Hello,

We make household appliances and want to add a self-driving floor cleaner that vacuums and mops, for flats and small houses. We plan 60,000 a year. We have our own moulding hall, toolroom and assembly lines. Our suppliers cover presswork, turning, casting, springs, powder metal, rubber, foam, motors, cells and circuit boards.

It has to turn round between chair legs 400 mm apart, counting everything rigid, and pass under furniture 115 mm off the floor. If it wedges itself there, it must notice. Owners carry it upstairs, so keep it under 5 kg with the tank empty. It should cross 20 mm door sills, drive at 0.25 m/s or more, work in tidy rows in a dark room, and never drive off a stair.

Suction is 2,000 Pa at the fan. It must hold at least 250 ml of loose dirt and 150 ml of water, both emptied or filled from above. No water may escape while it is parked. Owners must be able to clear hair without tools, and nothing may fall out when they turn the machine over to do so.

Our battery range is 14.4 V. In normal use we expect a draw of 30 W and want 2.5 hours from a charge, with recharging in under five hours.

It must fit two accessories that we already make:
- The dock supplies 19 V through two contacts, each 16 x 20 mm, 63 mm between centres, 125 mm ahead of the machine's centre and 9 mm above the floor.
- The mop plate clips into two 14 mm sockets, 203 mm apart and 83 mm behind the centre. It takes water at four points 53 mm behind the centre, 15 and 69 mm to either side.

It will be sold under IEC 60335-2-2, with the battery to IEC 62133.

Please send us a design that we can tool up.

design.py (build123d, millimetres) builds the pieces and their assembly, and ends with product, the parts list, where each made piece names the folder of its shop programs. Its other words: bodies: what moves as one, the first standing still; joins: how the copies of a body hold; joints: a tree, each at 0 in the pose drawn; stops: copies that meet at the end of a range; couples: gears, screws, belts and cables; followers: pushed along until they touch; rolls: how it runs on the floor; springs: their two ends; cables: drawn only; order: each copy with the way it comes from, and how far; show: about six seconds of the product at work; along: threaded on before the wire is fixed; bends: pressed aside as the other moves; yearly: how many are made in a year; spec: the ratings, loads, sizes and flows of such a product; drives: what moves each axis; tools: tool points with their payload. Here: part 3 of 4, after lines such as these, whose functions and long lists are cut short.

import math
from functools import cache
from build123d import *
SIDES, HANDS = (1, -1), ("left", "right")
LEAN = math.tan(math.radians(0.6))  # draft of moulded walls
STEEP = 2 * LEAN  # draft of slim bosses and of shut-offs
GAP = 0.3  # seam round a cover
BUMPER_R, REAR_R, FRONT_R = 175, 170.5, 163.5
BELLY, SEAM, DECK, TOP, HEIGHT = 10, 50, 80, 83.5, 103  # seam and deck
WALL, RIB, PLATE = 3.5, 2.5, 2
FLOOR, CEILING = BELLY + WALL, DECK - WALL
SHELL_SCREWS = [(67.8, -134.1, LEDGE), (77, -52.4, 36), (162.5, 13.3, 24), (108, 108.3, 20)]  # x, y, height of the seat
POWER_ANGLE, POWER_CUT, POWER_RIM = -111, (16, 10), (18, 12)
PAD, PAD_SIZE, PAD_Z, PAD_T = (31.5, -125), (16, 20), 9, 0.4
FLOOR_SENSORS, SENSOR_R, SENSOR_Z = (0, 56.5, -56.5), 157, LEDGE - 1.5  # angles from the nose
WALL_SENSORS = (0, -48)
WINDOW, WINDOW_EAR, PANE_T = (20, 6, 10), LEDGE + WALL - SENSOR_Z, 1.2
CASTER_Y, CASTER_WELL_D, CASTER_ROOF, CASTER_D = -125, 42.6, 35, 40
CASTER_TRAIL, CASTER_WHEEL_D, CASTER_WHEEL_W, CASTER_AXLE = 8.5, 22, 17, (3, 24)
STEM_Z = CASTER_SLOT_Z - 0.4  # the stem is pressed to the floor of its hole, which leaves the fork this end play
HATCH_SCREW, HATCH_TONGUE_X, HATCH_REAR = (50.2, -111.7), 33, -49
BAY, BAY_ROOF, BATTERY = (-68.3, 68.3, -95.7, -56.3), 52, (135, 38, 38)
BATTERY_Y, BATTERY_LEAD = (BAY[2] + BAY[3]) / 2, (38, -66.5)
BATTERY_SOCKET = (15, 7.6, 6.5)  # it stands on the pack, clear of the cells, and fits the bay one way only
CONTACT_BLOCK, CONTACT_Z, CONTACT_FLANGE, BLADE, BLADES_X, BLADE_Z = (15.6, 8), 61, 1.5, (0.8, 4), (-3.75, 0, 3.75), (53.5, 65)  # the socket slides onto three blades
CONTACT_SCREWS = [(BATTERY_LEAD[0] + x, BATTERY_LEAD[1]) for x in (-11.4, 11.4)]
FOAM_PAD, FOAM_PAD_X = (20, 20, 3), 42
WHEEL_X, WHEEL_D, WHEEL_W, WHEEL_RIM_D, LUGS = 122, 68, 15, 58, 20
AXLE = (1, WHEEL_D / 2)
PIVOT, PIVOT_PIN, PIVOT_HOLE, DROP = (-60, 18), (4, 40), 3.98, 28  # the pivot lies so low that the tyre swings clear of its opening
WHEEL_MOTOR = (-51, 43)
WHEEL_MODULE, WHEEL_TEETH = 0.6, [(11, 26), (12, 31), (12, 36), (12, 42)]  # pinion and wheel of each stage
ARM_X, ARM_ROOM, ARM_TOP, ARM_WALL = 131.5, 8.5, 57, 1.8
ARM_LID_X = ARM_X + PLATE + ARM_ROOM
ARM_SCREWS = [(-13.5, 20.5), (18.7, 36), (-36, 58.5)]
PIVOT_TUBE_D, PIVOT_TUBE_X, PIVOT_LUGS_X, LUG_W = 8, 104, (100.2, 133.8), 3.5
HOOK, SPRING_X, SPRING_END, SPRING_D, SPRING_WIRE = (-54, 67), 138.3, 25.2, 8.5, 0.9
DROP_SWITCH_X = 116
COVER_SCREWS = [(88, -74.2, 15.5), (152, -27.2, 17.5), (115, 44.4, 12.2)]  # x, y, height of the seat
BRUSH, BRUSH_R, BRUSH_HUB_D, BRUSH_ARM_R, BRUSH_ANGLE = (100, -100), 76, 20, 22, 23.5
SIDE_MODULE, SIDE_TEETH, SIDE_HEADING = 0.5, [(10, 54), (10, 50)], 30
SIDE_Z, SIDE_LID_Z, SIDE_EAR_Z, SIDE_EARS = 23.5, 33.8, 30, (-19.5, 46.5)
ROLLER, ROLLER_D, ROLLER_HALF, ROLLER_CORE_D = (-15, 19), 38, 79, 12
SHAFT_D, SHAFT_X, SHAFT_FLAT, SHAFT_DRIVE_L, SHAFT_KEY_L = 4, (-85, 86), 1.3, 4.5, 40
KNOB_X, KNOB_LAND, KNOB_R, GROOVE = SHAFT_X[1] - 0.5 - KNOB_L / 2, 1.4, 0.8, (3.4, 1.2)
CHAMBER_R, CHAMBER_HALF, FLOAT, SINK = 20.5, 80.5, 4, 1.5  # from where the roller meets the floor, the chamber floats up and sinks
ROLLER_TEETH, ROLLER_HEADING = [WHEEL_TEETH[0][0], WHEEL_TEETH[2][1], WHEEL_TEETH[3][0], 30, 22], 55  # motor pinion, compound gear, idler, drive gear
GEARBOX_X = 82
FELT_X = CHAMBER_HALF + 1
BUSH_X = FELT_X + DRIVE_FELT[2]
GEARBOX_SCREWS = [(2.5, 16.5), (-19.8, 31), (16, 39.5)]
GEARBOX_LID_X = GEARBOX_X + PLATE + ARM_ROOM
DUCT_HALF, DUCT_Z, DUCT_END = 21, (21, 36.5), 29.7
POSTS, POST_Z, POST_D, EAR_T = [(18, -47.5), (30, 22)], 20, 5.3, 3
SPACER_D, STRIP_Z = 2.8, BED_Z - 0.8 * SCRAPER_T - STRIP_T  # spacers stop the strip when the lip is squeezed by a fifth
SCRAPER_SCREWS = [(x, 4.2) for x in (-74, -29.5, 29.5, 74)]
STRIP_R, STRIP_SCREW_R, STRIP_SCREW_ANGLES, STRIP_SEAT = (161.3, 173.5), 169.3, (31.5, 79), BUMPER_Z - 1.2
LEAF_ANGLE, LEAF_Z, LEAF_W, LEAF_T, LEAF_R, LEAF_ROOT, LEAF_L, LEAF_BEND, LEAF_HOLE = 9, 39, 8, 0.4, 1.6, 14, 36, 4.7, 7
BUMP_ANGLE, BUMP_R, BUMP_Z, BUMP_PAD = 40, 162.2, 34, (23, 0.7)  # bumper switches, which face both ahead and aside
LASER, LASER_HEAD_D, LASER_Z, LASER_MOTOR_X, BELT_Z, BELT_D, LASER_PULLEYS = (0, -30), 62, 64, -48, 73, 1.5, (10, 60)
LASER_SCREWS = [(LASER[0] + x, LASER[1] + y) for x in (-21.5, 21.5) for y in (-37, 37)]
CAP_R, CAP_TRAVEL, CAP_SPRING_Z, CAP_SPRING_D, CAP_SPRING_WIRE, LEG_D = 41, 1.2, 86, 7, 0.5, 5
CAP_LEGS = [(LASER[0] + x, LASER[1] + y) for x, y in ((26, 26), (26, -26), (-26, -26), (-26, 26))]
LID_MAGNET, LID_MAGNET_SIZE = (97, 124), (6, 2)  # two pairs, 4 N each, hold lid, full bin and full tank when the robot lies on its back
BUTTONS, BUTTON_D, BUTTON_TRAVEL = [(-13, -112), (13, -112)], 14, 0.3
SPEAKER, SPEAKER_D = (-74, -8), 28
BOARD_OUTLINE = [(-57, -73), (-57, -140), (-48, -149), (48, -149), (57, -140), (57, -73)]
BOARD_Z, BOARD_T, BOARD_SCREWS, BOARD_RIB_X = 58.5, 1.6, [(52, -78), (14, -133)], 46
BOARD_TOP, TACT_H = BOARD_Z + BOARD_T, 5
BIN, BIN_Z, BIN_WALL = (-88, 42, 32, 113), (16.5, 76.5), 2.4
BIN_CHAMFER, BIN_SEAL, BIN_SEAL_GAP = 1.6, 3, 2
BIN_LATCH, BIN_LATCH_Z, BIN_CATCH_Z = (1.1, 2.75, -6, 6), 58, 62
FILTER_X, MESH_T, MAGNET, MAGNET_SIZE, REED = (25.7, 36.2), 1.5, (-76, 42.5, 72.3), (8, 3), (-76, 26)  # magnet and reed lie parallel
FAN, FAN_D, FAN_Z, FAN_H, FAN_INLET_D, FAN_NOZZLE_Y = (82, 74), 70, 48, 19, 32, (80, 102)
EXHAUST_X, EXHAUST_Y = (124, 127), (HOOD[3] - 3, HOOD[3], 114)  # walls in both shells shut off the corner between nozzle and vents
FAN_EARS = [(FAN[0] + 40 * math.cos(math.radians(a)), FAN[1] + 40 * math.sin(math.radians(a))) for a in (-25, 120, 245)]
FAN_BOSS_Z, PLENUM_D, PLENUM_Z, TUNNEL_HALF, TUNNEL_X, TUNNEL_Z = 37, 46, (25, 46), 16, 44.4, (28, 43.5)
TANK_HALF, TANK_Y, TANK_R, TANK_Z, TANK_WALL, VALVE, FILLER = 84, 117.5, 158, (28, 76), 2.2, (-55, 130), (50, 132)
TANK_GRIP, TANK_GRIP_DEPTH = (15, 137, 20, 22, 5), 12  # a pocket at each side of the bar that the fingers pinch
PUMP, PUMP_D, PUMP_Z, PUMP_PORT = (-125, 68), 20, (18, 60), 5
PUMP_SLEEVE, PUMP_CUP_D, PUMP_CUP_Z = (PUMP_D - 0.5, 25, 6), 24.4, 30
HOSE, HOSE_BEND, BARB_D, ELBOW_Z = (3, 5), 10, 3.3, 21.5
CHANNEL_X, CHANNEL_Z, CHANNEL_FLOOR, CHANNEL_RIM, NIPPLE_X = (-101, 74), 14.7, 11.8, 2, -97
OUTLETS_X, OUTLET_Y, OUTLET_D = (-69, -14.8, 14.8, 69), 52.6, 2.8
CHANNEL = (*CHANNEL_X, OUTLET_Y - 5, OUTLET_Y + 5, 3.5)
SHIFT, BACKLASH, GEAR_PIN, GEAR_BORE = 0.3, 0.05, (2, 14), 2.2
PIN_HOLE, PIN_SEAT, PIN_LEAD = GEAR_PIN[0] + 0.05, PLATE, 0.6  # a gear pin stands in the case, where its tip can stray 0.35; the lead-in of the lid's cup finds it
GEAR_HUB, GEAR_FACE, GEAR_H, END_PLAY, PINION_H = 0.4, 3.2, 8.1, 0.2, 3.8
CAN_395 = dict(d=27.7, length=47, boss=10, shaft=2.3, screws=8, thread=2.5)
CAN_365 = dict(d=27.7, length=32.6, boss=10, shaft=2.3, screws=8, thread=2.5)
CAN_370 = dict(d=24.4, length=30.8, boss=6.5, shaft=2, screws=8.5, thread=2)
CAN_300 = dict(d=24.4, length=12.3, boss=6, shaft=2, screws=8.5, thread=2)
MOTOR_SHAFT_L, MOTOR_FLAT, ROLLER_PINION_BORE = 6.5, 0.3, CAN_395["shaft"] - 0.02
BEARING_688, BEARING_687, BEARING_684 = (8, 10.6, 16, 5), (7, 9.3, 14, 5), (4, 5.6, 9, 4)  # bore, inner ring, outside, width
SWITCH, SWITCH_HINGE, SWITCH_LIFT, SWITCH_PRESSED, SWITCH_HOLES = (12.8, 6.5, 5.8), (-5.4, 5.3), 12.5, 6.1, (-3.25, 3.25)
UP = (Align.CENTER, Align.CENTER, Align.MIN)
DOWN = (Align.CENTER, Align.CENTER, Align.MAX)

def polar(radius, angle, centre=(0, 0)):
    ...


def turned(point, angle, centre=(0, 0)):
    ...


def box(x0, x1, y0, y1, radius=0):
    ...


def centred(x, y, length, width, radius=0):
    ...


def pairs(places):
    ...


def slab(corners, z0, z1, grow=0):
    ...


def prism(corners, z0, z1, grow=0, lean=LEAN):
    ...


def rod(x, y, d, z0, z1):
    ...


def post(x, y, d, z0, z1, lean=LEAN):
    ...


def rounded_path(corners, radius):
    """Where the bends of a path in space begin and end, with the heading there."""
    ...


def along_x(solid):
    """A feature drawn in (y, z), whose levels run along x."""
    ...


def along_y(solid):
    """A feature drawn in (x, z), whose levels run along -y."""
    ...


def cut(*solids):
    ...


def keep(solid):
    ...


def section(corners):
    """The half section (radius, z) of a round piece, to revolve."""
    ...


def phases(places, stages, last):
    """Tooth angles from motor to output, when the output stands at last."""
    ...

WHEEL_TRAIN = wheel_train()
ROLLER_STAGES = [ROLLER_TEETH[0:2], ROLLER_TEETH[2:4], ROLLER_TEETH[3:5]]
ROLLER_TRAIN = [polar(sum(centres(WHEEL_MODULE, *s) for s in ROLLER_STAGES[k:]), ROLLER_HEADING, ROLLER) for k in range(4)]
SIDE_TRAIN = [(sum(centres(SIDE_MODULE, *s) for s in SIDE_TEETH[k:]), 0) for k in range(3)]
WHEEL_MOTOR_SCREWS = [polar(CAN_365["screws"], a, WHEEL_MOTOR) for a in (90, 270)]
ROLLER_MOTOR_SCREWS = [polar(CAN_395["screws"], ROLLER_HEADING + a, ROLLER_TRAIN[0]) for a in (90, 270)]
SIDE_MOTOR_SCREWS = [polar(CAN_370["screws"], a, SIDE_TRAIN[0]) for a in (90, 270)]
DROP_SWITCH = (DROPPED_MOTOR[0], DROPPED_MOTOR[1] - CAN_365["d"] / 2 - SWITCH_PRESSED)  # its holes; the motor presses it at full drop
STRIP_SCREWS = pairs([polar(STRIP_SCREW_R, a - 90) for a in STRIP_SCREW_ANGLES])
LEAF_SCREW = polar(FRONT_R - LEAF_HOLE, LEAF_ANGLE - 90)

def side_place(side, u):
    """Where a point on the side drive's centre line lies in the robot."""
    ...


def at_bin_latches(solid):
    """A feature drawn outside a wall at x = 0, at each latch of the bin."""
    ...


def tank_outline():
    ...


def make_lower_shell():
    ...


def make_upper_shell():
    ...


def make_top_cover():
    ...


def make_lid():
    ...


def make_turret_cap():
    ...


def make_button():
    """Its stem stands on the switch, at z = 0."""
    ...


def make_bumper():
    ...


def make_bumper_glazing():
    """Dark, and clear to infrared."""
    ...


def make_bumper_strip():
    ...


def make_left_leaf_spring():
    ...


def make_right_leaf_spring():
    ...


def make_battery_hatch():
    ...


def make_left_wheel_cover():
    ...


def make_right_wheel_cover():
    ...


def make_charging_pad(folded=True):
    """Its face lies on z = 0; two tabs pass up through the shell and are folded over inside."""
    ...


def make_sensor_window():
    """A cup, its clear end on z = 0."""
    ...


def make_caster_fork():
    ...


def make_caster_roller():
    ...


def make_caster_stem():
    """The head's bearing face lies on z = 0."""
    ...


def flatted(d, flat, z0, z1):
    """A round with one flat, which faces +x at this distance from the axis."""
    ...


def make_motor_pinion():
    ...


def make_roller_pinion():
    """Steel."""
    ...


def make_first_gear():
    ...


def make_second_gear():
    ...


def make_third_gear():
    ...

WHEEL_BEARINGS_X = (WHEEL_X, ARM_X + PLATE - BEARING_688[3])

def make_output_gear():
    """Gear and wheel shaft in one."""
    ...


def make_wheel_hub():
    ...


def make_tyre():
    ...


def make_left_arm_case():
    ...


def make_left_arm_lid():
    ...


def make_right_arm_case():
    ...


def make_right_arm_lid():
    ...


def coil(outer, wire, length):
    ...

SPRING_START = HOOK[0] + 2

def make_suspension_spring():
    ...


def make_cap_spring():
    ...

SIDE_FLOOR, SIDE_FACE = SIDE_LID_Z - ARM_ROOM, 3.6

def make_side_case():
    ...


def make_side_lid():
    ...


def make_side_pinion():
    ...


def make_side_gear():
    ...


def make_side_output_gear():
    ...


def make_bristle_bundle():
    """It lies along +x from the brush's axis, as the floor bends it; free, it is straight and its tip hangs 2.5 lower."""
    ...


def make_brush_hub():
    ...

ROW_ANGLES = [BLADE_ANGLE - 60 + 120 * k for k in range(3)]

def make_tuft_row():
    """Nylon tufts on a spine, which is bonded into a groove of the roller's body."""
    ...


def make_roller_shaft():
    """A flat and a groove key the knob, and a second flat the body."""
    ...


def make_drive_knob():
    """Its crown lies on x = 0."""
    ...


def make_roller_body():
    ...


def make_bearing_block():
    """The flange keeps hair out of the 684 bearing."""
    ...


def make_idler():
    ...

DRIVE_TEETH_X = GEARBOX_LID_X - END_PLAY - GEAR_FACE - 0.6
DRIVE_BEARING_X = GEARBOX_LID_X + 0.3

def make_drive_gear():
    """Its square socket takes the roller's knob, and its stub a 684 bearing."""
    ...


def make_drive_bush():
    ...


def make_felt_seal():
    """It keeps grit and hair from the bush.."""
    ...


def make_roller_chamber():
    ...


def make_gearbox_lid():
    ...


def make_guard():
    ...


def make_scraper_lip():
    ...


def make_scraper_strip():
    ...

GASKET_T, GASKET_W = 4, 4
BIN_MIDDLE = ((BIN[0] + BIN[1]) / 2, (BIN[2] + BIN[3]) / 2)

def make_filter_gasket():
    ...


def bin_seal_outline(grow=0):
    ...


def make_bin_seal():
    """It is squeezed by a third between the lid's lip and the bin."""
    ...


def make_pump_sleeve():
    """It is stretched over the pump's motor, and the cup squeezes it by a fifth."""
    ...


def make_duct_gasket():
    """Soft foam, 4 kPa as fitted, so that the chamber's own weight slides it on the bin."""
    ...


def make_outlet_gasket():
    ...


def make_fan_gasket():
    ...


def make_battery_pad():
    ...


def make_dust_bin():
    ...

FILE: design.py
def make_bin_lid():
    top = BIN_Z[1]
    d, thick = MAGNET_SIZE
    pocket, mouth = centred(*MAGNET[:2], thick + 0.3, d + 0.3), MAGNET[2] - d / 2
    with BuildPart() as lid:
        lip = slab(bin_seal_outline(), top - BIN_SEAL, top) - slab(bin_seal_outline(), top - BIN_SEAL, top, -1.6)
        add([slab(box(*BIN, 4), top, top + BIN_WALL), lip.moved(Location((*BIN_MIDDLE, 0))), prism(pocket, top, mouth, 1.5)])
        grips = [centred(BIN_MIDDLE[0] + x, BIN_MIDDLE[1], 18, 36, 6) for x in (-14, 14)]
        add([prism(grip, top, top - 11, PLATE, 0.05) for grip in grips])
        cut(*[prism(grip, top + BIN_WALL, top - 9, 0.1, 0.05) for grip in grips], prism(pocket, mouth, mouth + d))
        inside, outside, *sides = BIN_LATCH
        catch = BIN_CATCH_Z - 0.1
        latch = [slab(box(-1, outside, *sides), top, top + BIN_WALL), prism(box(*BIN_LATCH), top, BIN_LATCH_Z), along_y(slab([(1.6, catch), (0.1, catch), (0.1, catch - 0.5), (1.6, catch - 3)], -3, 3))]
        add([solid for feature in latch for solid in at_bin_latches(feature)])
        cut(*at_bin_latches(slab(box(-0.9, inside, -3.4, 3.4), top, top + BIN_WALL)))  # windows over the barbs
    return lid.part


def filter_outline():
    low, high = BIN_Z[0] + BIN_WALL, BIN_Z[1] - BIN_SEAL - GAP
    foot, head = BIN_WALL + 0.7, BIN_WALL + 0.13
    return [(BIN[2] + foot, low), (BIN[3] - foot, low), (BIN[3] - head, high), (BIN[2] + head, high)]


def make_mesh_frame():
    """The coarse screen ahead of the pleated filter; its levels run along x. It is a wedge, which takes up the draft of its rails and of the bin's wall."""
    low, high = BIN_Z[0] + 1, BIN_Z[1]
    with BuildPart() as frame:
        add(slab(filter_outline(), -2, MESH_T))
        keep(along_x(slab([(low, 0), (high, -2 * LEAN * (high - low)), (high, MESH_T), (low, MESH_T)], 0, REAR_R)))
        with BuildSketch(Plane.XY.offset(-2)):
            with Locations(((BIN[2] + BIN[3]) / 2, (BIN_Z[0] + BIN_Z[1]) / 2)):
                with GridLocations(4, 11.5, 17, 4):
                    Rectangle(2.4, 10)
        extrude(amount=MESH_T + 2, mode=Mode.SUBTRACT)
    return frame.part


def make_filter():
    depth = FILTER_X[1] - FILTER_X[0]
    with BuildPart() as cassette:
        add(slab(filter_outline(), 0, depth))
        cut(slab(filter_outline(), 0, depth, -GASKET_W))
        folds = [(BIN[2] + 5.3 + 1.6 * k, 0.5 + (depth - 3.5) * (k % 2)) for k in range(45)]
        add(along_y(slab(folds + [(y, x + 2.5) for y, x in folds[::-1]], -BIN_Z[1] + 5, -BIN_Z[0] - 4.5)))
    return cassette.part


def tunnel():
    return along_x(prism(box(FAN[1] - TUNNEL_HALF, FAN[1] + TUNNEL_HALF, *TUNNEL_Z, 2), TUNNEL_X - 40, FAN[0] - 11, 0.4))


def make_fan_duct():
    low, high = PLENUM_Z
    with BuildPart() as duct:
        add([post(*FAN, PLENUM_D + 1, high, low), prism(box(TUNNEL_X - 5, FAN[0], FAN[1] - TUNNEL_HALF - 2.7, FAN[1] + TUNNEL_HALF + 2.7), high, low) & slab(box(TUNNEL_X, 200, 0, 200), 0, TOP)])
        for x, y in FAN_EARS:
            heading = math.degrees(math.atan2(y - FAN[1], x - FAN[0]))
            add([slab([turned(c[:2], heading, FAN) for c in box(FAN[0] + 21, FAN[0] + 40, FAN[1] - 3, FAN[1] + 3)], high - RIB, high), post(x, y, 7.5, FAN_Z, FAN_BOSS_Z)])
        cut(post(*FAN, PLENUM_D - 5, high, low + RIB), tunnel(), *[post(x, y, 3.5, FAN_Z, FAN_BOSS_Z) for x, y in FAN_EARS])
    return duct.part


# Water way

def make_tank():
    low, high = TANK_Z
    with BuildPart() as tank:
        add(prism(tank_outline(), high, low))
        cut(prism(tank_outline(), high, low + TANK_WALL, -TANK_WALL), rod(*VALVE, 8, low, high))
    return tank.part


def make_tank_top():
    top = TANK_Z[1]
    with BuildPart() as cover:
        add([slab(tank_outline(), top, top + PLATE), slab(tank_outline(), top - 2, top, -TANK_WALL - 0.1) - slab(tank_outline(), top - 2, top, -TANK_WALL - 1.4)])
        grips = [centred(*sizes) for sizes in pairs([TANK_GRIP])]
        add([prism(grip, top, top - TANK_GRIP_DEPTH, PLATE, STEEP) for grip in grips])
        cut(*[prism(grip, top + PLATE, top + PLATE - TANK_GRIP_DEPTH, lean=STEEP) for grip in grips], rod(*FILLER, 14, top - 1, TOP))
    return cover.part


def make_tank_plug():
    """A pinhole lets air in as the pump draws."""
    with BuildPart() as plug:
        revolve(section([(0.7, 0), (5, 0), (5, -4), (6.7, -4), (7.7, -2.6), (7.3, -2), (7.3, 0), (9.5, 0), (9.5, 1.8), (0.7, 1.8)]), Axis.Z)
        add(slab(box(6, 16, -3.5, 3.5, 2), 0.3, 1.8))
    return plug.part


def make_tank_valve():
    """A bought slit valve, which shuts when the tank is lifted; the tank's floor lies on z = 0."""
    with BuildPart() as valve:
        revolve(section([(2.6, -1.5), (6, -1.5), (6, 0), (4.25, 0), (4.25, TANK_WALL), (4.9, TANK_WALL), (3.2, 5), (1.95, 5), (1.95, -0.5)]), Axis.Z)
    return valve.part


def make_channel_cover():
    with BuildPart() as cover:
        add([slab(box(*CHANNEL), CHANNEL_Z, CHANNEL_Z + 1.5), post(NIPPLE_X, OUTLET_Y, BARB_D + 0.3, CHANNEL_Z, CHANNEL_Z + 8),
             slab(box(*CHANNEL), CHANNEL_Z - 0.5, CHANNEL_Z, -CHANNEL_RIM - 0.1)])
        cut(post(NIPPLE_X, OUTLET_Y, 1.8, FLOOR, 30))
    return cover.part


def make_main_board():
    with BuildPart() as board:
        with BuildSketch():
            Polygon(*BOARD_OUTLINE, align=None)
            with Locations(*pairs(BOARD_SCREWS)):
                Circle(1.35, mode=Mode.SUBTRACT)
        extrude(amount=BOARD_T)
    return board.part


# Bought parts

def screw(d, length, head_d, head_h, point):
    """A pan head with a cross recess; the shank points to -z."""
    tip = [(0.1 * d, -length), (d / 2, 0.8 * d - length)] if point else [(0.38 * d, -length), (d / 2, 0.12 * d - length)]
    with BuildPart() as part:
        revolve(section([(0, -length), *tip, (d / 2, 0), (head_d / 2, 0), (head_d / 2, head_h, 0.55 * head_h), (0, head_h)]), Axis.Z)
        cut(*[prism(centred(0, 0, a * head_d, b * head_d), head_h, 0.45 * head_h, lean=0.12) for a, b in ((0.6, 0.14), (0.14, 0.6))])
    return part.part


def tapping(d, length):
    return screw(d, length, round(1.9 * d, 1), 0.83 * d, True)


def dowel(d, length):
    with BuildPart() as pin:
        Cylinder(d / 2, length, align=UP)
        chamfer(pin.edges().filter_by(GeomType.CIRCLE), d / 10)
    return pin.part


def ring(bore, outside, width):
    return coil(outside, (outside - bore) / 2, width)


def inner_ring(bearing):
    return ring(bearing[0], bearing[1], bearing[3])


def outer_ring(bearing):
    return ring(bearing[1] + 0.1, bearing[2], bearing[3])


def motor_can(can, encoder=False):
    """The front seats on z = 0; the shaft points to +z."""
    d, length = can["d"], can["length"]
    with BuildPart() as motor:
        Cylinder(d / 2, length - 3, align=DOWN)
        fillet(motor.edges().sort_by(Axis.Z)[-1], 0.9)
        add([rod(0, 0, d - 1, 3 - length, -length), rod(0, 0, can["boss"], 0, 1.7)])
        if encoder:
            add([slab(centred(0, 0, 20, 16, 3), -length, -length - 1.2), slab(centred(0, 8.5, 10, 4), -length, -length - 5)])  # Hall board and its socket
        else:
            add([rod(0, 0, can["boss"], -length, -length - 2), *[slab(centred(x * d / 3, 0, 0.5, 2.8), -length, -length - 3.5) for x in SIDES]])
        cut(rod(0, 0, can["shaft"] + 0.04, 2, -length - 2 if encoder else -4), *[rod(x * can["screws"], 0, can["thread"], 0, -3.6) for x in SIDES])
    return motor.part


def motor_shaft(can, encoder=False, flat=True):
    back = -can["length"] - 5 if encoder else -3.9
    with BuildPart() as shaft:
        add([rod(0, 0, can["shaft"], back, PLATE + 0.4 if flat else MOTOR_SHAFT_L), flatted(can["shaft"], can["shaft"] / 2 - MOTOR_FLAT, PLATE, MOTOR_SHAFT_L)])
        if encoder:
            add(rod(0, 0, 12, back, back + 2.6))  # magnet disc
    return shaft.part


def make_battery():
    """Eight 18650 cells in a sleeve, with a socket on top."""
    length, width, height = BATTERY
    x, y, top = BATTERY_LEAD[0], BATTERY_LEAD[1] - BATTERY_Y, height + BATTERY_SOCKET[2]
    with BuildPart() as pack:
        add(along_x(slab(box(-width / 2, width / 2, 0, height, 9), -length / 2, length / 2)))
        add(prism(centred(x, y, *BATTERY_SOCKET[:2], 1), height - 2, top, lean=0.05))
        cut(*[slab(centred(x + blade, y, BLADE[0], BLADE[1] + 1), height - BAY_ROOF + BLADE_Z[0] - 0.5, top) for blade in BLADES_X])  # its sprung contacts
    return pack.part


def make_contact_blade():
    with BuildPart() as blade:
        add(slab(centred(0, 0, *BLADE), *BLADE_Z))
    return blade.part


def make_contact_block():
    ears = [(x - BATTERY_LEAD[0], 0) for x, _ in CONTACT_SCREWS]
    with BuildPart() as block:
        add([slab(centred(0, 0, *CONTACT_BLOCK, 1.3), BAY_ROOF + BATTERY_SOCKET[2] + GAP, CONTACT_Z), slab(centred(0, 0, 30, CONTACT_BLOCK[1], 3), CONTACT_Z, CONTACT_Z + CONTACT_FLANGE)])
        cut(*[slab(centred(x, 0, *BLADE), *BLADE_Z) for x in BLADES_X], *[rod(x, y, 2.4, BAY_ROOF, TOP) for x, y in ears])
    return block.part


def make_fan_housing():
    """It blows into the walled-off rear corner of the shells, where the air spreads over the vents."""
    r, x, y = FAN_D / 2, *FAN
    with BuildPart() as housing:
        add([rod(x, y, FAN_D, FAN_Z, FAN_Z + FAN_H), slab(box(x, EXHAUST_X[1], *FAN_NOZZLE_Y), FAN_Z, FAN_Z + FAN_H), post(x, y, 44, FAN_Z + FAN_H, FAN_Z + 25, 0.3)])
        add([slab([turned(c[:2], math.degrees(math.atan2(b - y, a - x)), FAN) for c in box(x + r - 2, x + 40, y - 4, y + 4)], FAN_Z, FAN_Z + RIB) for a, b in FAN_EARS] + [rod(a, b, 8, FAN_Z, FAN_Z + RIB) for a, b in FAN_EARS])
        cut(rod(x, y, FAN_D - 4, FAN_Z + 2, FAN_Z + 17), rod(x, y, FAN_INLET_D, FAN_Z, FAN_Z + 3), slab(box(x, REAR_R, FAN_NOZZLE_Y[0] + 2, FAN_NOZZLE_Y[1] - 2), FAN_Z + 2, FAN_Z + 17),
            rod(x, y, 4.06, FAN_Z, FAN_Z + 23.1), *[rod(a, b, 3.2, FAN_Z, FAN_Z + 5) for a, b in FAN_EARS])
    return housing.part


def make_impeller():
    with BuildPart() as impeller:
        add([rod(0, 0, 56, 14.5, 16), rod(0, 0, 56, 3, 4) - rod(0, 0, FAN_INLET_D, 3, 4), post(0, 0, 14, 15, 8, 0.6), rod(0, 0, 4, 15, 23)])
        with PolarLocations(0, 9):
            add(slab([polar(16.5, 0), polar(23, 14), polar(27.5, 34), polar(27.5, 38), polar(22, 17), polar(16.5, 4)], 3.5, 15))
    return impeller.part


def make_laser_base():
    """The scanner's base with its bearing spigot, about the head's axis."""
    with BuildPart() as base:
        add([rod(0, 0, 2 * CAP_R, LASER_Z, LASER_Z + 4), slab(box(LASER_MOTOR_X - 14, 0, -14, 14, 12), LASER_Z + 2, LASER_Z + 4), rod(0, 0, 50, LASER_Z - 6, LASER_Z), rod(0, 0, 30, LASER_Z, LASER_Z + 14),
             *[rod(x - LASER[0], y - LASER[1], 8, LASER_Z + 1, LASER_Z + 4) for x, y in LASER_SCREWS], rod(LASER_MOTOR_X, 0, CAN_300["d"], LASER_Z + 2 - CAN_300["length"], LASER_Z + 2)])
        cut(*[rod(x - LASER[0], y - LASER[1], 2.8, LASER_Z, TOP) for x, y in LASER_SCREWS], *[rod(x - LASER[0], y - LASER[1], 6, LASER_Z - 1, LASER_Z + 1.5) for x, y in LASER_SCREWS],
            rod(LASER_MOTOR_X, 0, 2.04, LASER_Z - 4, TOP))
    return base.part


def pulley_groove(d):
    return Solid.make_torus(d / 2, BELT_D / 2 + 0.02, Plane((0, 0, BELT_Z)))


def make_laser_head():
    r = LASER_HEAD_D / 2
    with BuildPart() as head:
        revolve(section([(15.05, LASER_Z + 4.1), (18, LASER_Z + 4.1), (18, BELT_Z - 1.6), (r - 0.8, BELT_Z - 1.6), (r - 0.8, DECK + 2), (r, DECK + 2), (r, HEIGHT - 4.5, 2), (0, HEIGHT - 4.5),
                         (0, LASER_Z + 14.5), (15.05, LASER_Z + 14.5)]), Axis.Z)
        cut(pulley_groove(LASER_PULLEYS[1]), *[along_y(rod(x, CAP_SPRING_Z + 5.5, d, 22, r + 1)) for x, d in ((-12, 6), (11, 9))])  # laser and camera
    return head.part

def make_laser_pulley():
    with BuildPart() as pulley:
        add([rod(0, 0, LASER_PULLEYS[0] + 0.4, BELT_Z - 1.6, BELT_Z + 1.6), rod(0, 0, 2, LASER_Z - 3.9, BELT_Z)])
        cut(pulley_groove(LASER_PULLEYS[0]))
    return pulley.part


def make_laser_belt():
    small, large = (d / 2 for d in LASER_PULLEYS)
    wrap, motor = math.degrees(math.acos((large - small) / LASER_MOTOR_X)), (LASER_MOTOR_X, 0)
    a, b, c, d = polar(large, wrap), polar(large, -wrap), polar(small, -wrap, motor), polar(small, wrap, motor)
    with BuildPart() as belt:
        with BuildLine() as middle:
            Line(d, a)
            ThreePointArc(a, (large, 0), b)
            Line(b, c)
            ThreePointArc(c, (LASER_MOTOR_X - small, 0), d)
        with BuildSketch(Plane(origin=(*d, 0), z_dir=Vector(a) - Vector(d))):
            Circle(BELT_D / 2)
        sweep(path=middle.wire())
    return belt.part


def make_switch_case():
    """A 13 x 6 microswitch; the origin lies midway between its holes."""
    length, height, thick = SWITCH
    with BuildPart() as case:
        add([slab(box(-length / 2, length / 2, -1.5, height - 1.5), -thick / 2, thick / 2), *[slab(centred(x, -2.2, 0.5, 1.6), -0.6, 0.6) for x in (-5, 0, 5)]])
        cut(*[rod(x, 0, 2, -thick, thick) for x in SWITCH_HOLES], rod(*SWITCH_HINGE, 1.3, -1.7, 1.7))
    return case.part


def make_switch_lever():
    with BuildPart() as lever:
        with Locations(Location((*SWITCH_HINGE, 0), (0, 0, SWITCH_LIFT))):
            Cylinder(0.6, 3.2)
            with Locations((5.4, 0, 0)):
                Box(10.8, 0.3, 3.2)
    return lever.part


def push_switch_case(height):
    with BuildPart() as case:
        Box(6, 6, height, align=UP)
        cut(rod(0, 0, 3.56, 0.6, height))
    return case.part


def push_switch_plunger(travel, top):
    with BuildPart() as plunger:
        add(rod(0, 0, 3.5, 0.6 + travel, top))
    return plunger.part


def make_power_switch_case():
    """The rim seats on z = 0; two ribs grip the wall from inside."""
    with BuildPart() as case:
        add([slab(centred(0, 0, *POWER_RIM, 1), 0, 1.5), slab(centred(0, 0, *POWER_CUT), -11, 0), slab(centred(0, 0, POWER_CUT[0] + 2, 6), -WALL - 1.9, -WALL - 0.4),
             *[slab(centred(x, 0, 0.6, 3.6), -16, -11) for x in (-3.5, 3.5)]])
        cut(slab(centred(0, 0, 14.4, 8.4), -4, 2), along_y(rod(0, 0.5, 1.3, -4.8, 4.8)))
    return case.part


def make_power_switch_rocker():
    with BuildPart() as rocker:
        add([along_y(slab([(-6.6, -1.5), (6.6, -1.5), (6.6, 3), (0, 2.2), (-6.6, 2)], -4.1, 4.1)), along_y(rod(0, 0.5, 1.2, -4.7, 4.7))])
    return rocker.part


def make_sensor():
    """A black holder that stands on the pane."""
    with BuildPart() as sensor:
        add(slab(centred(0, 0, 17, 3.6), PANE_T, WINDOW[2] - 1))
        cut(*[rod(0, 0, 2.6, 0, 5).rotate(Axis.Y, side * 11).moved(Location((side * 3.9, 0, 0))) for side in SIDES])
    return sensor.part


def make_speaker():
    r = SPEAKER_D / 2
    with BuildPart() as speaker:
        revolve(section([(0, -1.2), (5, -1.9), (r - 2, -0.6), (r - 2, 0), (r, 0), (r, -1.2), (r - 3, -3.1), (6.7, -3.1), (6.7, -5), (0, -5)]), Axis.Z)
        add([slab(centred(x, -9, 2, 2), -3, -3.7) for x in (-2, 2)])  # solder tags
    return speaker.part


def make_pump():
    """Peristaltic: at rest its rollers pinch the tube shut, so that the tank can't siphon."""
    low, high = PUMP_Z
    with BuildPart() as pump:
        add([rod(0, 0, PUMP_D, low, low + 26), slab(centred(0, 0, PUMP_D + 1, PUMP_D + 1, 4), low + 26, high - 6), *[rod(0, way * PUMP_PORT, BARB_D, high - 6, high) for way in SIDES],
             *[slab(centred(PUMP_D / 2, way * 2, 2, 0.5), 33, 35) for way in SIDES]])
        cut(*[rod(0, way * PUMP_PORT, 1.8, high - 10, high) for way in SIDES], rod(0, 0, 14, high - 12, high - 9))
    return pump.part


def make_elbow():
    with BuildPart() as elbow:
        add([rod(0, 0, 6, FLOOR, ELBOW_Z + 3), rod(0, 0, 4, ELBOW_Z, TANK_Z[0] + 5.5), along_x(rod(0, ELBOW_Z, BARB_D, -12, 0))])
        cut(rod(0, 0, 2, ELBOW_Z - 1.5, SEAM), along_x(rod(0, ELBOW_Z, 1.8, -12, 0)))
    return elbow.part


def hose(*corners):
    marks = rounded_path(corners, HOSE_BEND)
    with BuildPart() as tube:
        with BuildLine() as middle:
            for k, ((start, heading), (end, _)) in enumerate(zip(marks, marks[1:])):
                TangentArc(start, end, tangent=heading) if k % 2 else Line(start, end)
        with BuildSketch(Plane(origin=marks[0][0], z_dir=marks[0][1])):
            Circle(HOSE[1] / 2)
            Circle(HOSE[0] / 2, mode=Mode.SUBTRACT)
        sweep(path=middle.wire())
    return tube.part


def make_suction_hose():
    port, top = (PUMP[0], PUMP[1] + PUMP_PORT), CEILING - 3
    return hose((VALVE[0] - 7, VALVE[1], ELBOW_Z), (-80, VALVE[1], ELBOW_Z), (-98.5, 120, 27), (-98.5, 98, top), (*port, top), (*port, PUMP_Z[1] - 5.5))


def make_delivery_hose():
    port, top = (PUMP[0], PUMP[1] - PUMP_PORT), CEILING - 3
    return hose((*port, PUMP_Z[1] - 5.5), (*port, top), (NIPPLE_X, OUTLET_Y, top), (NIPPLE_X, OUTLET_Y, CHANNEL_Z + 2.5))


def make_reed_switch():
    with BuildPart() as reed:
        Box(16, 4, 3.5, align=DOWN)
        add([rod(x, 0, 0.6, -3, -4.5) for x in (-5, 5)])
    return reed.part


# Places

def across(side, place, x, angle=0, way=1):
    """On an axis along x through place (y, z), pointing outboard (or inboard, with way = -1)."""
    return Location(Plane((side * x, *place), x_dir=(0, *polar(1, angle)), z_dir=(side * way, 0, 0)))


def upright(place, z, angle=0, way=1):
    return Location(Plane((*place[:2], z), x_dir=(*polar(1, angle), 0), z_dir=(0, 0, way)))


def at_rim(angle, radius, z, x_dir=(1, 0, 0), z_dir=(0, 0, 1)):
    return Rot(0, 0, angle) * Location(Plane((0, -radius, z), x_dir=x_dir, z_dir=z_dir))


def spot(location, *point):
    return [round(v, 3) for v in (location * Pos(*point)).position]


def pointing(location, *way):
    return [round(a - b, 3) for a, b in zip(spot(location, *way), location.position)]


HOME, ARM = Location(), Location(Plane.YZ)
WHEEL_PHASES = phases(WHEEL_TRAIN, WHEEL_TEETH, 90)
ROLLER_PHASES = phases(ROLLER_TRAIN, ROLLER_STAGES, 90)
SIDE_TURNS = [90 + side * (90 + SIDE_HEADING) for side in SIDES]
SIDE_DRIVES = [upright((side * BRUSH[0], BRUSH[1]), 0, turn) for side, turn in zip(SIDES, SIDE_TURNS)]
BRUSHES = [upright((side * BRUSH[0], BRUSH[1]), 0, 90 + side * (BRUSH_ANGLE - 90)) for side in SIDES]
SIDE_PHASES = [phases(SIDE_TRAIN, SIDE_TEETH, 90 + side * (BRUSH_ANGLE - 90) - turn) for side, turn in zip(SIDES, SIDE_TURNS)]
SIDE_TOP, GEAR_X = SIDE_LID_Z + PLATE, ARM_X + PLATE + END_PLAY
ROLLER_PLACE, CASTER_PLACE = Pos(0, *ROLLER), Pos(0, CASTER_Y, 0)
CASTER_WHEEL = (CASTER_Y + CASTER_TRAIL, CASTER_WHEEL_D / 2)
DROP_SWITCHES = [Location(Plane((side * DROP_SWITCH_X, *DROP_SWITCH), x_dir=(side, 0, 0), z_dir=(0, -side, 0))) for side in SIDES]
BUMP_SWITCHES = [at_rim(side * BUMP_ANGLE, BUMP_R, BUMP_Z + SWITCH[2] / 2, (-side, 0, 0), (0, 0, side)) for side in SIDES]
SENSORS = [at_rim(a, SENSOR_R, SENSOR_Z) for a in FLOOR_SENSORS] + [at_rim(a, FRONT_R + 1.5, SEAM - WINDOW[1] / 2, z_dir=(0, 1, 0)) for a in WALL_SENSORS]
POWER = at_rim(POWER_ANGLE, REAR_R, SEAM - POWER_CUT[1] / 2, z_dir=(0, -1, 0))
FILTER_LEAN = Pos(FILTER_X[1], 0, BIN_Z[0] + BIN_WALL) * Rot(0, math.degrees(math.atan(LEAN)), 0) * Pos(-FILTER_X[1], 0, -BIN_Z[0] - BIN_WALL)  # along the bin's wall
WASHER_T, CAP_HEAD_Z = 0.5, CEILING - 0.5 - 0.83 * 2.6
POST_TOP = POST_Z + EAR_T + FLOAT

if __name__ == "__main__":
    shell_screw, cover_screw, drive_screw, case_screw = tapping(2.9, 9.5), tapping(2.6, 8), tapping(2.6, 13), tapping(2.2, 6.5)
    fan_screw, scraper_screw, motor_screw, small_motor_screw = tapping(2.9, 22), tapping(1.6, 5), screw(2.5, 5, 5, 2.1, False), screw(2, 4, 4, 1.6, False)
    blade, gear_pin, pivot_pin, washer = make_contact_blade(), dowel(*GEAR_PIN), dowel(*PIVOT_PIN), ring(3.2, 7, WASHER_T)
    pinion, first_gear, second_gear, third_gear, output_gear = make_motor_pinion(), make_first_gear(), make_second_gear(), make_third_gear(), make_output_gear()
    wheel_motor, wheel_rotor, hub, tyre, spring = motor_can(CAN_365, True), motor_shaft(CAN_365, True), make_wheel_hub(), make_tyre(), make_suspension_spring()
    side_case, side_lid, side_pinion, side_gear, side_output = make_side_case(), make_side_lid(), make_side_pinion(), make_side_gear(), make_side_output_gear()
    side_motor, side_rotor, brush_hub, bundle = motor_can(CAN_370), motor_shaft(CAN_370), make_brush_hub(), make_bristle_bundle()
    switch, lever, window, sensor, pad, foam = make_switch_case(), make_switch_lever(), make_sensor_window(), make_sensor(), make_charging_pad(), make_battery_pad()
    button, tact, tact_plunger, cap_spring = make_button(), push_switch_case(3.5), push_switch_plunger(BUTTON_TRAVEL, TACT_H), make_cap_spring()
    cap_switch, cap_plunger, lid_magnet = push_switch_case(4.3), push_switch_plunger(CAP_TRAVEL + 0.1, CAP_HEAD_Z - LASER_Z - 4.25), dowel(*LID_MAGNET_SIZE)
    (wheel_inner, wheel_outer), (gear_inner, gear_outer), (roller_inner, roller_outer) = ((inner_ring(size), outer_ring(size)) for size in (BEARING_687, BEARING_688, BEARING_684))
    wheel_bearings, gear_bearings = ([across(side, AXLE, x) for side in SIDES] for x in WHEEL_BEARINGS_X)
    roller_bearings = [across(1, ROLLER, DRIVE_BEARING_X), across(1, ROLLER, SHAFT_X[0])]
    assembly = Compound(children=[
        HOME * make_lower_shell(),  # Lower shell-1
        HOME * make_upper_shell(),  # Upper shell-1
        HOME * make_top_cover(),  # Top cover-1
        HOME * make_lid(),  # Lid-1
        *[upright(p, z) * lid_magnet for z in (DECK - LID_MAGNET_SIZE[1] - 0.1, DECK + 0.1) for p in pairs([LID_MAGNET])],  # Lid magnet
        HOME * make_battery_hatch(),  # Battery hatch-1
        HOME * make_left_wheel_cover(),  # Left wheel cover-1
        HOME * make_right_wheel_cover(),  # Right wheel cover-1
        HOME * make_bumper(),  # Bumper-1
        HOME * make_bumper_glazing(),  # Bumper glazing-1
        HOME * make_bumper_strip(),  # Bumper strip-1
        at_rim(LEAF_ANGLE, FRONT_R, LEAF_Z) * make_left_leaf_spring(),  # Left leaf spring-1
        at_rim(-LEAF_ANGLE, FRONT_R, LEAF_Z) * make_right_leaf_spring(),  # Right leaf spring-1
        *[upright(p, PAD_Z) * pad for p in pairs([PAD])],  # Charging pad
        *[place * window for place in SENSORS],  # Sensor window
        *[place * sensor for place in SENSORS],  # Infrared sensor
        *[place * switch for place in DROP_SWITCHES + BUMP_SWITCHES],  # Microswitch
        *[place * lever for place in DROP_SWITCHES + BUMP_SWITCHES],  # Switch lever
        POWER * make_power_switch_case(),  # Main switch-1
        POWER * make_power_switch_rocker(),  # Rocker-1
        CASTER_PLACE * make_caster_fork(),  # Caster fork-1
        upright((0, CASTER_Y), STEM_Z) * make_caster_stem(),  # Caster stem-1
        across(1, CASTER_WHEEL, 0) * make_caster_roller(),  # Caster roller-1
        across(1, CASTER_WHEEL, -CASTER_AXLE[1] / 2) * dowel(*CASTER_AXLE),  # Caster axle-1
        ARM * make_left_arm_case(),  # Left arm case-1
        ARM * make_right_arm_case(),  # Right arm case-1
        ARM * make_left_arm_lid(),  # Left arm lid-1
        ARM * make_right_arm_lid(),  # Right arm lid-1
        *[across(side, WHEEL_MOTOR, ARM_X, side * 90) * wheel_motor for side in SIDES],  # Wheel motor
        *[across(side, WHEEL_MOTOR, ARM_X, WHEEL_PHASES[0]) * wheel_rotor for side in SIDES],  # Wheel motor shaft
        *[across(side, WHEEL_MOTOR, GEAR_X + 0.2, WHEEL_PHASES[0]) * pinion for side in SIDES],  # Motor pinion
        *[across(side, WHEEL_TRAIN[1], GEAR_X, WHEEL_PHASES[1]) * first_gear for side in SIDES],  # First gear
        *[across(side, WHEEL_TRAIN[2], GEAR_X + GEAR_H, WHEEL_PHASES[2], -1) * second_gear for side in SIDES],  # Second gear
        *[across(side, WHEEL_TRAIN[3], GEAR_X, WHEEL_PHASES[3]) * third_gear for side in SIDES],  # Third gear
        *[across(side, AXLE, 0, WHEEL_PHASES[4]) * output_gear for side in SIDES],  # Output gear
        *[across(side, AXLE, 0, WHEEL_PHASES[4]) * hub for side in SIDES],  # Wheel hub
        *[across(side, AXLE, 0, WHEEL_PHASES[4]) * tyre for side in SIDES],  # Tyre
        *[place * wheel_inner for place in wheel_bearings],  # Wheel bearing inner ring
        *[place * wheel_outer for place in wheel_bearings],  # Wheel bearing outer ring
        *[place * gear_inner for place in gear_bearings],  # Gear bearing inner ring
        *[place * gear_outer for place in gear_bearings],  # Gear bearing outer ring
        *[across(side, place, ARM_X + PLATE - PIN_SEAT) * gear_pin for side in SIDES for place in WHEEL_TRAIN[1:4]],  # Gear pin
        *[across(side, PIVOT, PIVOT_LUGS_X[0] - 2.5) * pivot_pin for side in SIDES],  # Pivot pin
        *[Location(Plane((side * SPRING_X, SPRING_START, HOOK[1]), z_dir=(0, 1, 0))) * spring for side in SIDES],  # Suspension spring
        *[place * side_case for place in SIDE_DRIVES],  # Side case
        *[place * side_lid for place in SIDE_DRIVES],  # Side lid
        *[place * upright(SIDE_TRAIN[0], SIDE_TOP, 90, -1) * side_motor for place in SIDE_DRIVES],  # Side motor
        *[place * upright(SIDE_TRAIN[0], SIDE_TOP, a[0], -1) * side_rotor for place, a in zip(SIDE_DRIVES, SIDE_PHASES)],  # Side motor shaft
        *[place * upright(SIDE_TRAIN[0], SIDE_LID_Z - 0.4, a[0], -1) * side_pinion for place, a in zip(SIDE_DRIVES, SIDE_PHASES)],  # Side pinion
        *[place * upright(SIDE_TRAIN[1], SIDE_LID_Z - END_PLAY, a[1], -1) * side_gear for place, a in zip(SIDE_DRIVES, SIDE_PHASES)],  # Side gear
        *[place * upright(SIDE_TRAIN[1], SIDE_FLOOR - PIN_SEAT) * gear_pin for place in SIDE_DRIVES],  # Gear pin
        *[place * side_output for place in BRUSHES],  # Side output gear
        *[place * brush_hub for place in BRUSHES],  # Brush hub
        *[place * Rot(0, 0, 120 * k) * bundle for place in BRUSHES for k in range(3)],  # Bristle bundle
        HOME * make_roller_chamber(),  # Roller chamber-1
        ARM * make_gearbox_lid(),  # Gearbox lid-1
        across(1, ROLLER_TRAIN[0], GEARBOX_X, ROLLER_HEADING + 90) * motor_can(CAN_395),  # Roller motor-1
        across(1, ROLLER_TRAIN[0], GEARBOX_X, ROLLER_PHASES[0]) * motor_shaft(CAN_395, flat=False),  # Roller motor shaft-1
        across(1, ROLLER_TRAIN[0], GEARBOX_X + PLATE + 0.4, ROLLER_PHASES[0]) * make_roller_pinion(),  # Roller pinion-1
        across(1, ROLLER_TRAIN[1], GEARBOX_X + PLATE + END_PLAY, ROLLER_PHASES[1]) * third_gear,  # Third gear-3
        across(1, ROLLER_TRAIN[2], DRIVE_TEETH_X, ROLLER_PHASES[2]) * make_idler(),  # Idler-1
        across(1, ROLLER, 0, ROLLER_PHASES[3]) * make_drive_gear(),  # Drive gear-1
        across(1, ROLLER, BUSH_X) * make_drive_bush(),  # Drive bush-1
        across(1, ROLLER, FELT_X) * make_felt_seal(),  # Felt seal-1
        *[across(1, place, GEARBOX_X + PLATE - PIN_SEAT) * gear_pin for place in ROLLER_TRAIN[1:3]],  # Gear pin
        *[place * roller_inner for place in roller_bearings],  # Roller bearing inner ring
        *[place * roller_outer for place in roller_bearings],  # Roller bearing outer ring
        across(-1, ROLLER, CHAMBER_HALF, 180) * make_bearing_block(),  # Bearing block-1
        ROLLER_PLACE * make_roller_shaft(),  # Roller shaft-1
        Pos(KNOB_X, *ROLLER) * make_drive_knob(),  # Drive knob-1
        ROLLER_PLACE * make_roller_body(),  # Roller body-1
        *[ROLLER_PLACE * Rot(a, 0, 0) * make_tuft_row() for a in ROW_ANGLES],  # Tuft row
        HOME * make_guard(),  # Guard-1
        HOME * make_scraper_lip(),  # Scraper lip-1
        Pos(0, 0, STRIP_Z) * make_scraper_strip(),  # Scraper strip-1
        Location(Plane((0, DUCT_END, sum(DUCT_Z) / 2), x_dir=(1, 0, 0), z_dir=(0, 1, 0))) * make_duct_gasket(),  # Duct gasket-1
        HOME * make_dust_bin(),  # Dust bin-1
        HOME * make_bin_lid(),  # Bin lid-1
        FILTER_LEAN * across(1, (0, 0), FILTER_X[0] - MESH_T) * make_mesh_frame(),  # Mesh frame-1
        FILTER_LEAN * across(1, (0, 0), FILTER_X[0]) * make_filter(),  # Filter-1
        FILTER_LEAN * across(1, (BIN_MIDDLE[1], sum(p[1] for p in filter_outline()) / 4), FILTER_X[1]) * make_filter_gasket(),  # Filter gasket-1
        upright(BIN_MIDDLE, BIN_Z[1] - BIN_SEAL) * make_bin_seal(),  # Bin seal-1
        across(1, MAGNET[1:], MAGNET[0] - MAGNET_SIZE[1] / 2) * dowel(*MAGNET_SIZE),  # Magnet-1
        upright(REED, CEILING) * make_reed_switch(),  # Reed switch-1
        HOME * make_fan_duct(),  # Fan duct-1
        across(1, (FAN[1], sum(TUNNEL_Z) / 2), TUNNEL_X, 0, -1) * make_outlet_gasket(),  # Outlet gasket-1
        upright(FAN, PLENUM_Z[1]) * make_fan_gasket(),  # Fan gasket-1
        HOME * make_fan_housing(),  # Fan housing-1
        upright(FAN, FAN_Z) * make_impeller(),  # Impeller-1
        HOME * make_tank(),  # Tank-1
        HOME * make_tank_top(),  # Tank top-1
        upright(FILLER, TANK_Z[1] + PLATE) * make_tank_plug(),  # Tank plug-1
        upright(VALVE, TANK_Z[0]) * make_tank_valve(),  # Tank valve-1
        upright(VALVE, 0) * make_elbow(),  # Hose elbow-1
        upright(PUMP, 0) * make_pump(),  # Pump-1
        upright(PUMP, PUMP_CUP_Z - PUMP_SLEEVE[2] - 2) * make_pump_sleeve(),  # Pump sleeve-1
        HOME * make_suction_hose(),  # Suction hose-1
        HOME * make_delivery_hose(),  # Delivery hose-1
        HOME * make_channel_cover(),  # Channel cover-1
        Pos(0, BATTERY_Y, BAY_ROOF - BATTERY[2]) * make_battery(),  # Battery-1
        upright(BATTERY_LEAD, 0) * make_contact_block(),  # Contact block-1
        *[upright((BATTERY_LEAD[0] + x, BATTERY_LEAD[1]), 0) * blade for x in BLADES_X],  # Contact blade
        *[Pos(side * FOAM_PAD_X, BATTERY_Y, BELLY + PLATE) * foam for side in SIDES],  # Battery pad
        Pos(0, 0, BOARD_Z) * make_main_board(),  # Main board-1
        *[upright(p, BOARD_TOP) * tact for p in BUTTONS],  # Tact switch
        *[upright(p, BOARD_TOP) * tact_plunger for p in BUTTONS],  # Tact plunger
        *[upright(p, BOARD_TOP + TACT_H) * button for p in BUTTONS],  # Button
        upright(SPEAKER, CEILING) * make_speaker(),  # Speaker-1
        upright(LASER, 0) * make_laser_base(),  # Laser base-1
        upright(LASER, 0) * make_laser_head(),  # Laser head-1
        upright((LASER[0] + LASER_MOTOR_X, LASER[1]), 0) * make_laser_pulley(),  # Laser pulley-1
        upright(LASER, BELT_Z) * make_laser_belt(),  # Laser belt-1
        upright(LASER, 0) * make_turret_cap(),  # Turret cap-1
        *[upright(p, DECK) * cap_spring for p in CAP_LEGS[::2]],  # Cap spring
        *[upright(p, LASER_Z + 4) * cap_switch for p in CAP_LEGS[1::2]],  # Cap switch
        *[upright(p, LASER_Z + 4) * cap_plunger for p in CAP_LEGS[1::2]],  # Cap plunger
        *[upright(p, p[2], 0, -1) * shell_screw for p in pairs(SHELL_SCREWS)],  # Shell screw
        *[across(side, AXLE, WHEEL_X - WHEEL_W / 2 + 1.2, 0, -1) * cover_screw for side in SIDES],  # Wheel screw
        *[upright((side * x, y), z, 0, -1) * cover_screw for side in SIDES for x, y, z in COVER_SCREWS],  # Cover screw
        *[upright(p, BELLY + 2.2, 0, -1) * cover_screw for p in pairs([HATCH_SCREW])],  # Hatch screw
        *[upright(p, BOARD_TOP) * case_screw for p in pairs(BOARD_SCREWS)],  # Board screw
        *[upright(p, CONTACT_Z + CONTACT_FLANGE) * case_screw for p in CONTACT_SCREWS],  # Contact screw
        *[upright(p, LASER_Z + 1.5, 0, -1) * cover_screw for p in LASER_SCREWS],  # Laser screw
        *[upright(p, CEILING - WASHER_T, 0, -1) * cover_screw for p in CAP_LEGS],  # Cap screw
        *[upright(p, CEILING - WASHER_T) * washer for p in CAP_LEGS],  # Cap washer
        *[upright(p, POST_TOP + WASHER_T) * cover_screw for p in pairs(POSTS)],  # Post screw
        *[upright(p, POST_TOP) * washer for p in pairs(POSTS)],  # Post washer
        *[upright(p, LEAF_Z) * cover_screw for p in pairs([LEAF_SCREW])],  # Leaf screw
        *[upright(side_place(side, u), SIDE_TOP) * drive_screw for side in SIDES for u in SIDE_EARS],  # Side drive screw
        *[across(side, p, ARM_LID_X + PLATE) * case_screw for side in SIDES for p in ARM_SCREWS],  # Arm screw
        *[across(1, p, GEARBOX_LID_X + PLATE) * case_screw for p in GEARBOX_SCREWS],  # Gearbox screw
        *[upright(p, STRIP_SEAT, 0, -1) * case_screw for p in STRIP_SCREWS],  # Strip screw
        *[upright(p, STRIP_Z, 0, -1) * scraper_screw for p in SCRAPER_SCREWS],  # Scraper screw
        *[upright(p, FAN_Z + RIB) * fan_screw for p in FAN_EARS],  # Fan screw
        *[across(side, p, ARM_X + PLATE) * motor_screw for side in SIDES for p in WHEEL_MOTOR_SCREWS],  # Motor screw
        *[across(1, p, GEARBOX_X + PLATE) * motor_screw for p in ROLLER_MOTOR_SCREWS],  # Motor screw
        *[place * upright(p, SIDE_LID_Z, 0, -1) * small_motor_screw for place in SIDE_DRIVES for p in SIDE_MOTOR_SCREWS],  # Side motor screw
    ])


# The product

def copies(name, first, last=None):
    return [f"{name}-{k}" for k in range(first, (last or first) + 1)]


def made(material, finish, *names, **more):
    return {name: {"folder": name.lower().replace(" ", "_"), "material": material, "finish": finish, **more} for name in names}


def standard(size, *names, **more):
    return {name: {"bought": size, **more} for name in names}


def unit(title, *parts):
    return {name: {"bought": title, "material": material, "finish": finish, "grams": grams, **(more[0] if more else {})} for name, material, finish, grams, *more in parts}


def motor_unit(title, name, can, grams, shaft_grams):
    threads = [{"male": False, "d": can["thread"], "pitch": {2: 0.4, 2.5: 0.45}[can["thread"]], "from": [x * can["screws"], 0, 0], "to": [x * can["screws"], 0, -3.6]} for x in SIDES]
    return unit(title, (name, "steel", "zinc steel", grams, {"threads": threads}), (f"{name} shaft", "steel", "steel", shaft_grams))


def hinge(name, on, at, axis, **more):
    return {"name": name, "type": "hinge", "on": on, "moves": name, "at": list(at), "axis": list(axis), **more}


def slide(name, on, at, axis, travel, **more):
    return {"name": name, "type": "slide", "on": on, "moves": name, "at": list(at), "axis": list(axis), "range": [0, travel], **more}


def put(names, way, travel, **more):
    return {"put": [names] if isinstance(names, str) else names, "from": list(way), "travel": travel, **more}


def group(name, first, *steps):
    return {"group": name, "steps": [{"put": [first] if isinstance(first, str) else first}, *steps]}


def train(names, gears, stages):
    """Each shaft, back to the motor's, follows the one after it."""
    return [{"follows": names[k], "drive": names[k + 1], "ratio": -stages[k][1] / stages[k][0], "between": [gears[k], gears[k + 1]]} for k in reversed(range(len(stages)))]


def ratio(stages):
    return math.prod(wheel / pinion for pinion, wheel in stages)


def drive(joint, motor, k, stages, rated, most, rpm):
    """The motor's torques (N m; the most is at its current limit, or stalled) and speed through the gears, which pass 90 % a stage."""
    gain = ratio(stages) * 0.9 ** len(stages)
    return {"joint": joint, "by": [f"{motor}-{k}", f"{motor} shaft-{k}"], "rated": round(rated * gain, 3), "peak": round(most * gain, 2), "speed": round(6 * rpm / ratio(stages))}


X, Y, Z, BELOW, AHEAD = (1, 0, 0), (0, 1, 0), (0, 0, 1), (0, 0, -1), (0, -1, 0)
BLACK, GLOSS, WHITE = "#2a2a2b plastic", "#0e0e10 plastic", "#ece8dc plastic"
pieces = {
    **made("PC-ABS", BLACK, "Lower shell", "Upper shell", "Bumper", "Bumper strip", "Left wheel cover", "Right wheel cover", "Guard", "Roller chamber", "Gearbox lid"),
    **made("ABS V0", BLACK, "Battery hatch"),
    **made("PC", GLOSS, "Top cover", "Lid", "Turret cap"),
    **made("PC-ABS", BLACK, "Left arm case", "Right arm case", "Left arm lid", "Right arm lid", "Side case", "Side lid", "Fan duct", "Channel cover"),
    **made("PC", "#1a0c10 plastic", "Bumper glazing"), **made("PC", "#38383c plastic", "Sensor window"), **made("PC", "#9a9ca0 plastic", "Button"),
    **made("PC", "clear", "Dust bin", "Bin lid", "Tank", "Tank top"), **made("ABS", WHITE, "Mesh frame"),
    **made("acetal (POM)", WHITE, "First gear", "Side pinion", "Side output gear", "Drive gear"), **made("PA6", WHITE, "Motor pinion", "Second gear", "Side gear"),
    **made("PA6-GF30", WHITE, "Third gear", "Output gear", "Idler", "Drive knob"),
    **made("alloy steel 42CrMo4", "steel", "Roller pinion"), **made("sintered bronze", "bronze", "Drive bush"), **made("felt", "grey felt", "Felt seal"),
    **made("acetal (POM)", GLOSS, "Caster roller"), **made("PA6-GF30", GLOSS, "Caster fork"), **made("PA6-GF30", BLACK, "Wheel hub", "Bearing block"),
    **made("TPU", "#303032 rubber", "Tyre", "Brush hub"), **made("TPU", "#606264 rubber", "Roller body"),
    **made("silicone", "#2c2c2c rubber", "Scraper lip", "Pump sleeve"), **made("silicone", "#3d7fc1 rubber", "Tank plug"),
    **made("foam", "dark grey foam", "Duct gasket", "Outlet gasket", "Fan gasket", "Filter gasket", "Bin seal", "Battery pad"),
    **made("stainless steel 304", "stainless steel", "Scraper strip", "Caster stem"), **made("stainless steel 303", "stainless steel", "Roller shaft"),
    **made("stainless spring steel 301", "stainless steel", "Left leaf spring", "Right leaf spring", flexible=True),
    **made("spring steel", "steel", "Suspension spring"), **made("stainless steel 304", "stainless steel", "Cap spring"),
    **made("brass C260", "nickel", "Charging pad", set=True), **made("FR4", "green", "Main board"),
    **standard("TAPPING 2.9x9.5", "Shell screw", finish="blackened steel"), **standard("TAPPING 2.9x22", "Fan screw"), **standard("TAPPING 2.6x13", "Side drive screw"), **standard("TAPPING 2.2x6.5", "Board screw", "Contact screw"),
    **standard("TAPPING 2.6x8", "Cover screw", "Hatch screw", "Wheel screw", finish="blackened steel"), **standard("TAPPING 2.6x8", "Laser screw", "Cap screw", "Post screw", "Leaf screw"),
    **standard("TAPPING 2.2x6.5", "Arm screw", "Gearbox screw", "Strip screw", finish="blackened steel"), **standard("TAPPING 1.6x5", "Scraper screw", finish="blackened steel"),
    **standard("ISO7045 M2.5x5", "Motor screw"), **standard("ISO7045 M2x4", "Side motor screw"), **standard("ISO7089 M3", "Cap washer", "Post washer"),  # motor screws go in with thread lock
    **standard("ISO2338 2x14", "Gear pin"), **standard("MAGNET 8x3", "Magnet"), **standard("MAGNET 6x2", "Lid magnet"),
    **unit("steel pin 4 x 40, knurled at its inner end", ("Pivot pin", "steel", "zinc steel", 3.9)), **unit("stainless steel pin 3 x 24, knurled at both ends", ("Caster axle", "stainless steel 304", "stainless steel", 1.3)),
    **standard("BEARING 688", "Gear bearing inner ring", "Gear bearing outer ring"), **standard("BEARING 684", "Roller bearing inner ring", "Roller bearing outer ring"),
    **unit("shielded ball bearing 687ZZ, 7 x 14 x 5", ("Wheel bearing inner ring", "bearing steel", "steel", 1), ("Wheel bearing outer ring", "bearing steel", "steel", 2)),
    **motor_unit("brushed DC motor 365 with Hall encoder, 14.4 V 4 W, 5400 rpm, stall 1.2 A", "Wheel motor", CAN_365, 70, 3),
    **motor_unit("brushed DC motor 395, 14.4 V 12 W, 9000 rpm, stall 3.5 A", "Roller motor", CAN_395, 96, 0.3),
    **motor_unit("brushed DC motor 370, 14.4 V 1.5 W, 4500 rpm, stall 0.4 A", "Side motor", CAN_370, 51, 0.25),
    **unit("brushless fan motor with centrifugal impeller and driver, 14.4 V 28 W, 16000 rpm, 2000 Pa", ("Fan housing", "PBT", "white plastic", 165), ("Impeller", "PBT", "grey plastic", 35)),

    **unit("laser range scanner, 360 degrees, 5 V 2 W, with motor, belt and slotted encoder", ("Laser base", "ABS", GLOSS, 105), ("Laser head", "ABS", GLOSS, 80),
           ("Laser pulley", "acetal", WHITE, 1), ("Laser belt", "rubber", "black rubber", 0.4, {"flexible": True})),
    **unit("lithium-ion battery 14.4 V 6000 mAh, eight 18650 cells, with protection board, thermistor and blade socket", ("Battery", "lithium-ion cells", "#2b6fd0 plastic", 410)),
    **unit("battery blade connector, 3 poles, 7 A", ("Contact block", "pa66", "black plastic", 1.3), ("Contact blade", "brass", "nickel", 0.3)),
    **unit("silicone cross-slit valve for an 8 mm hole, opened by a 4 mm spigot", ("Tank valve", "silicone", "#3d7fc1 rubber", 0.4)),
    **unit("peristaltic water pump 5 V 0.7 W, shut at rest", ("Pump", "PP", "white plastic", 32)),
    **unit("hose elbow for 3 mm hose, with a 4 mm spigot", ("Hose elbow", "ABS", "white plastic", 0.5)),
    **unit("silicone hose 3 x 5, 130 long", ("Suction hose", "silicone", "#d8dcdc rubber", 2, {"tube": HOSE[1]})),
    **unit("silicone hose 3 x 5, 100 long", ("Delivery hose", "silicone", "#d8dcdc rubber", 1.4, {"tube": HOSE[1]})),
    **unit("subminiature microswitch with lever, 13 x 6, 3 A", ("Microswitch", "pbt", "black plastic", 0.5), ("Switch lever", "stainless steel 301", "stainless steel", 0.1)),
    **unit("rocker switch 18 x 12, 1-pole, 6 A", ("Main switch", "pa66", "#a4a4a4 plastic", 2.2), ("Rocker", "pa66", "#a4a4a4 plastic", 0.6)),
    **unit("surface-mount push switch, 6 square, 5 high, 0.3 travel, 1.6 N", ("Tact switch", "pa66", "black plastic", 0.2), ("Tact plunger", "pa66", "black plastic", 0.05)),
    **unit("detector switch 6 x 6, 1.3 mm travel, 0.3 N", ("Cap switch", "pa66", "black plastic", 0.2), ("Cap plunger", "pa66", "white plastic", 0.05)),
    **unit("reflective infrared sensor in a black holder, 3.3 V 20 mA", ("Infrared sensor", "ABS", "black plastic", 0.6)),
    **unit("reed switch in a case, 0.5 A", ("Reed switch", "ABS", "white plastic", 0.5)),
    **unit("voice speaker 28 mm, 8 ohm, 1 W", ("Speaker", "steel", "zinc steel", 5.5)),
    **unit("pleated paper filter E11, 75 x 54 x 10", ("Filter", "paper", "white", 14)),
    **unit("nylon bristle bundle, 60 long", ("Bristle bundle", "nylon", "#c4c4c4 plastic", 0.3, {"flexible": True})),
    **unit("tufted nylon bristle strip, 156 long", ("Tuft row", "nylon", "#3c3c3e plastic", 1.5, {"flexible": True})),
}
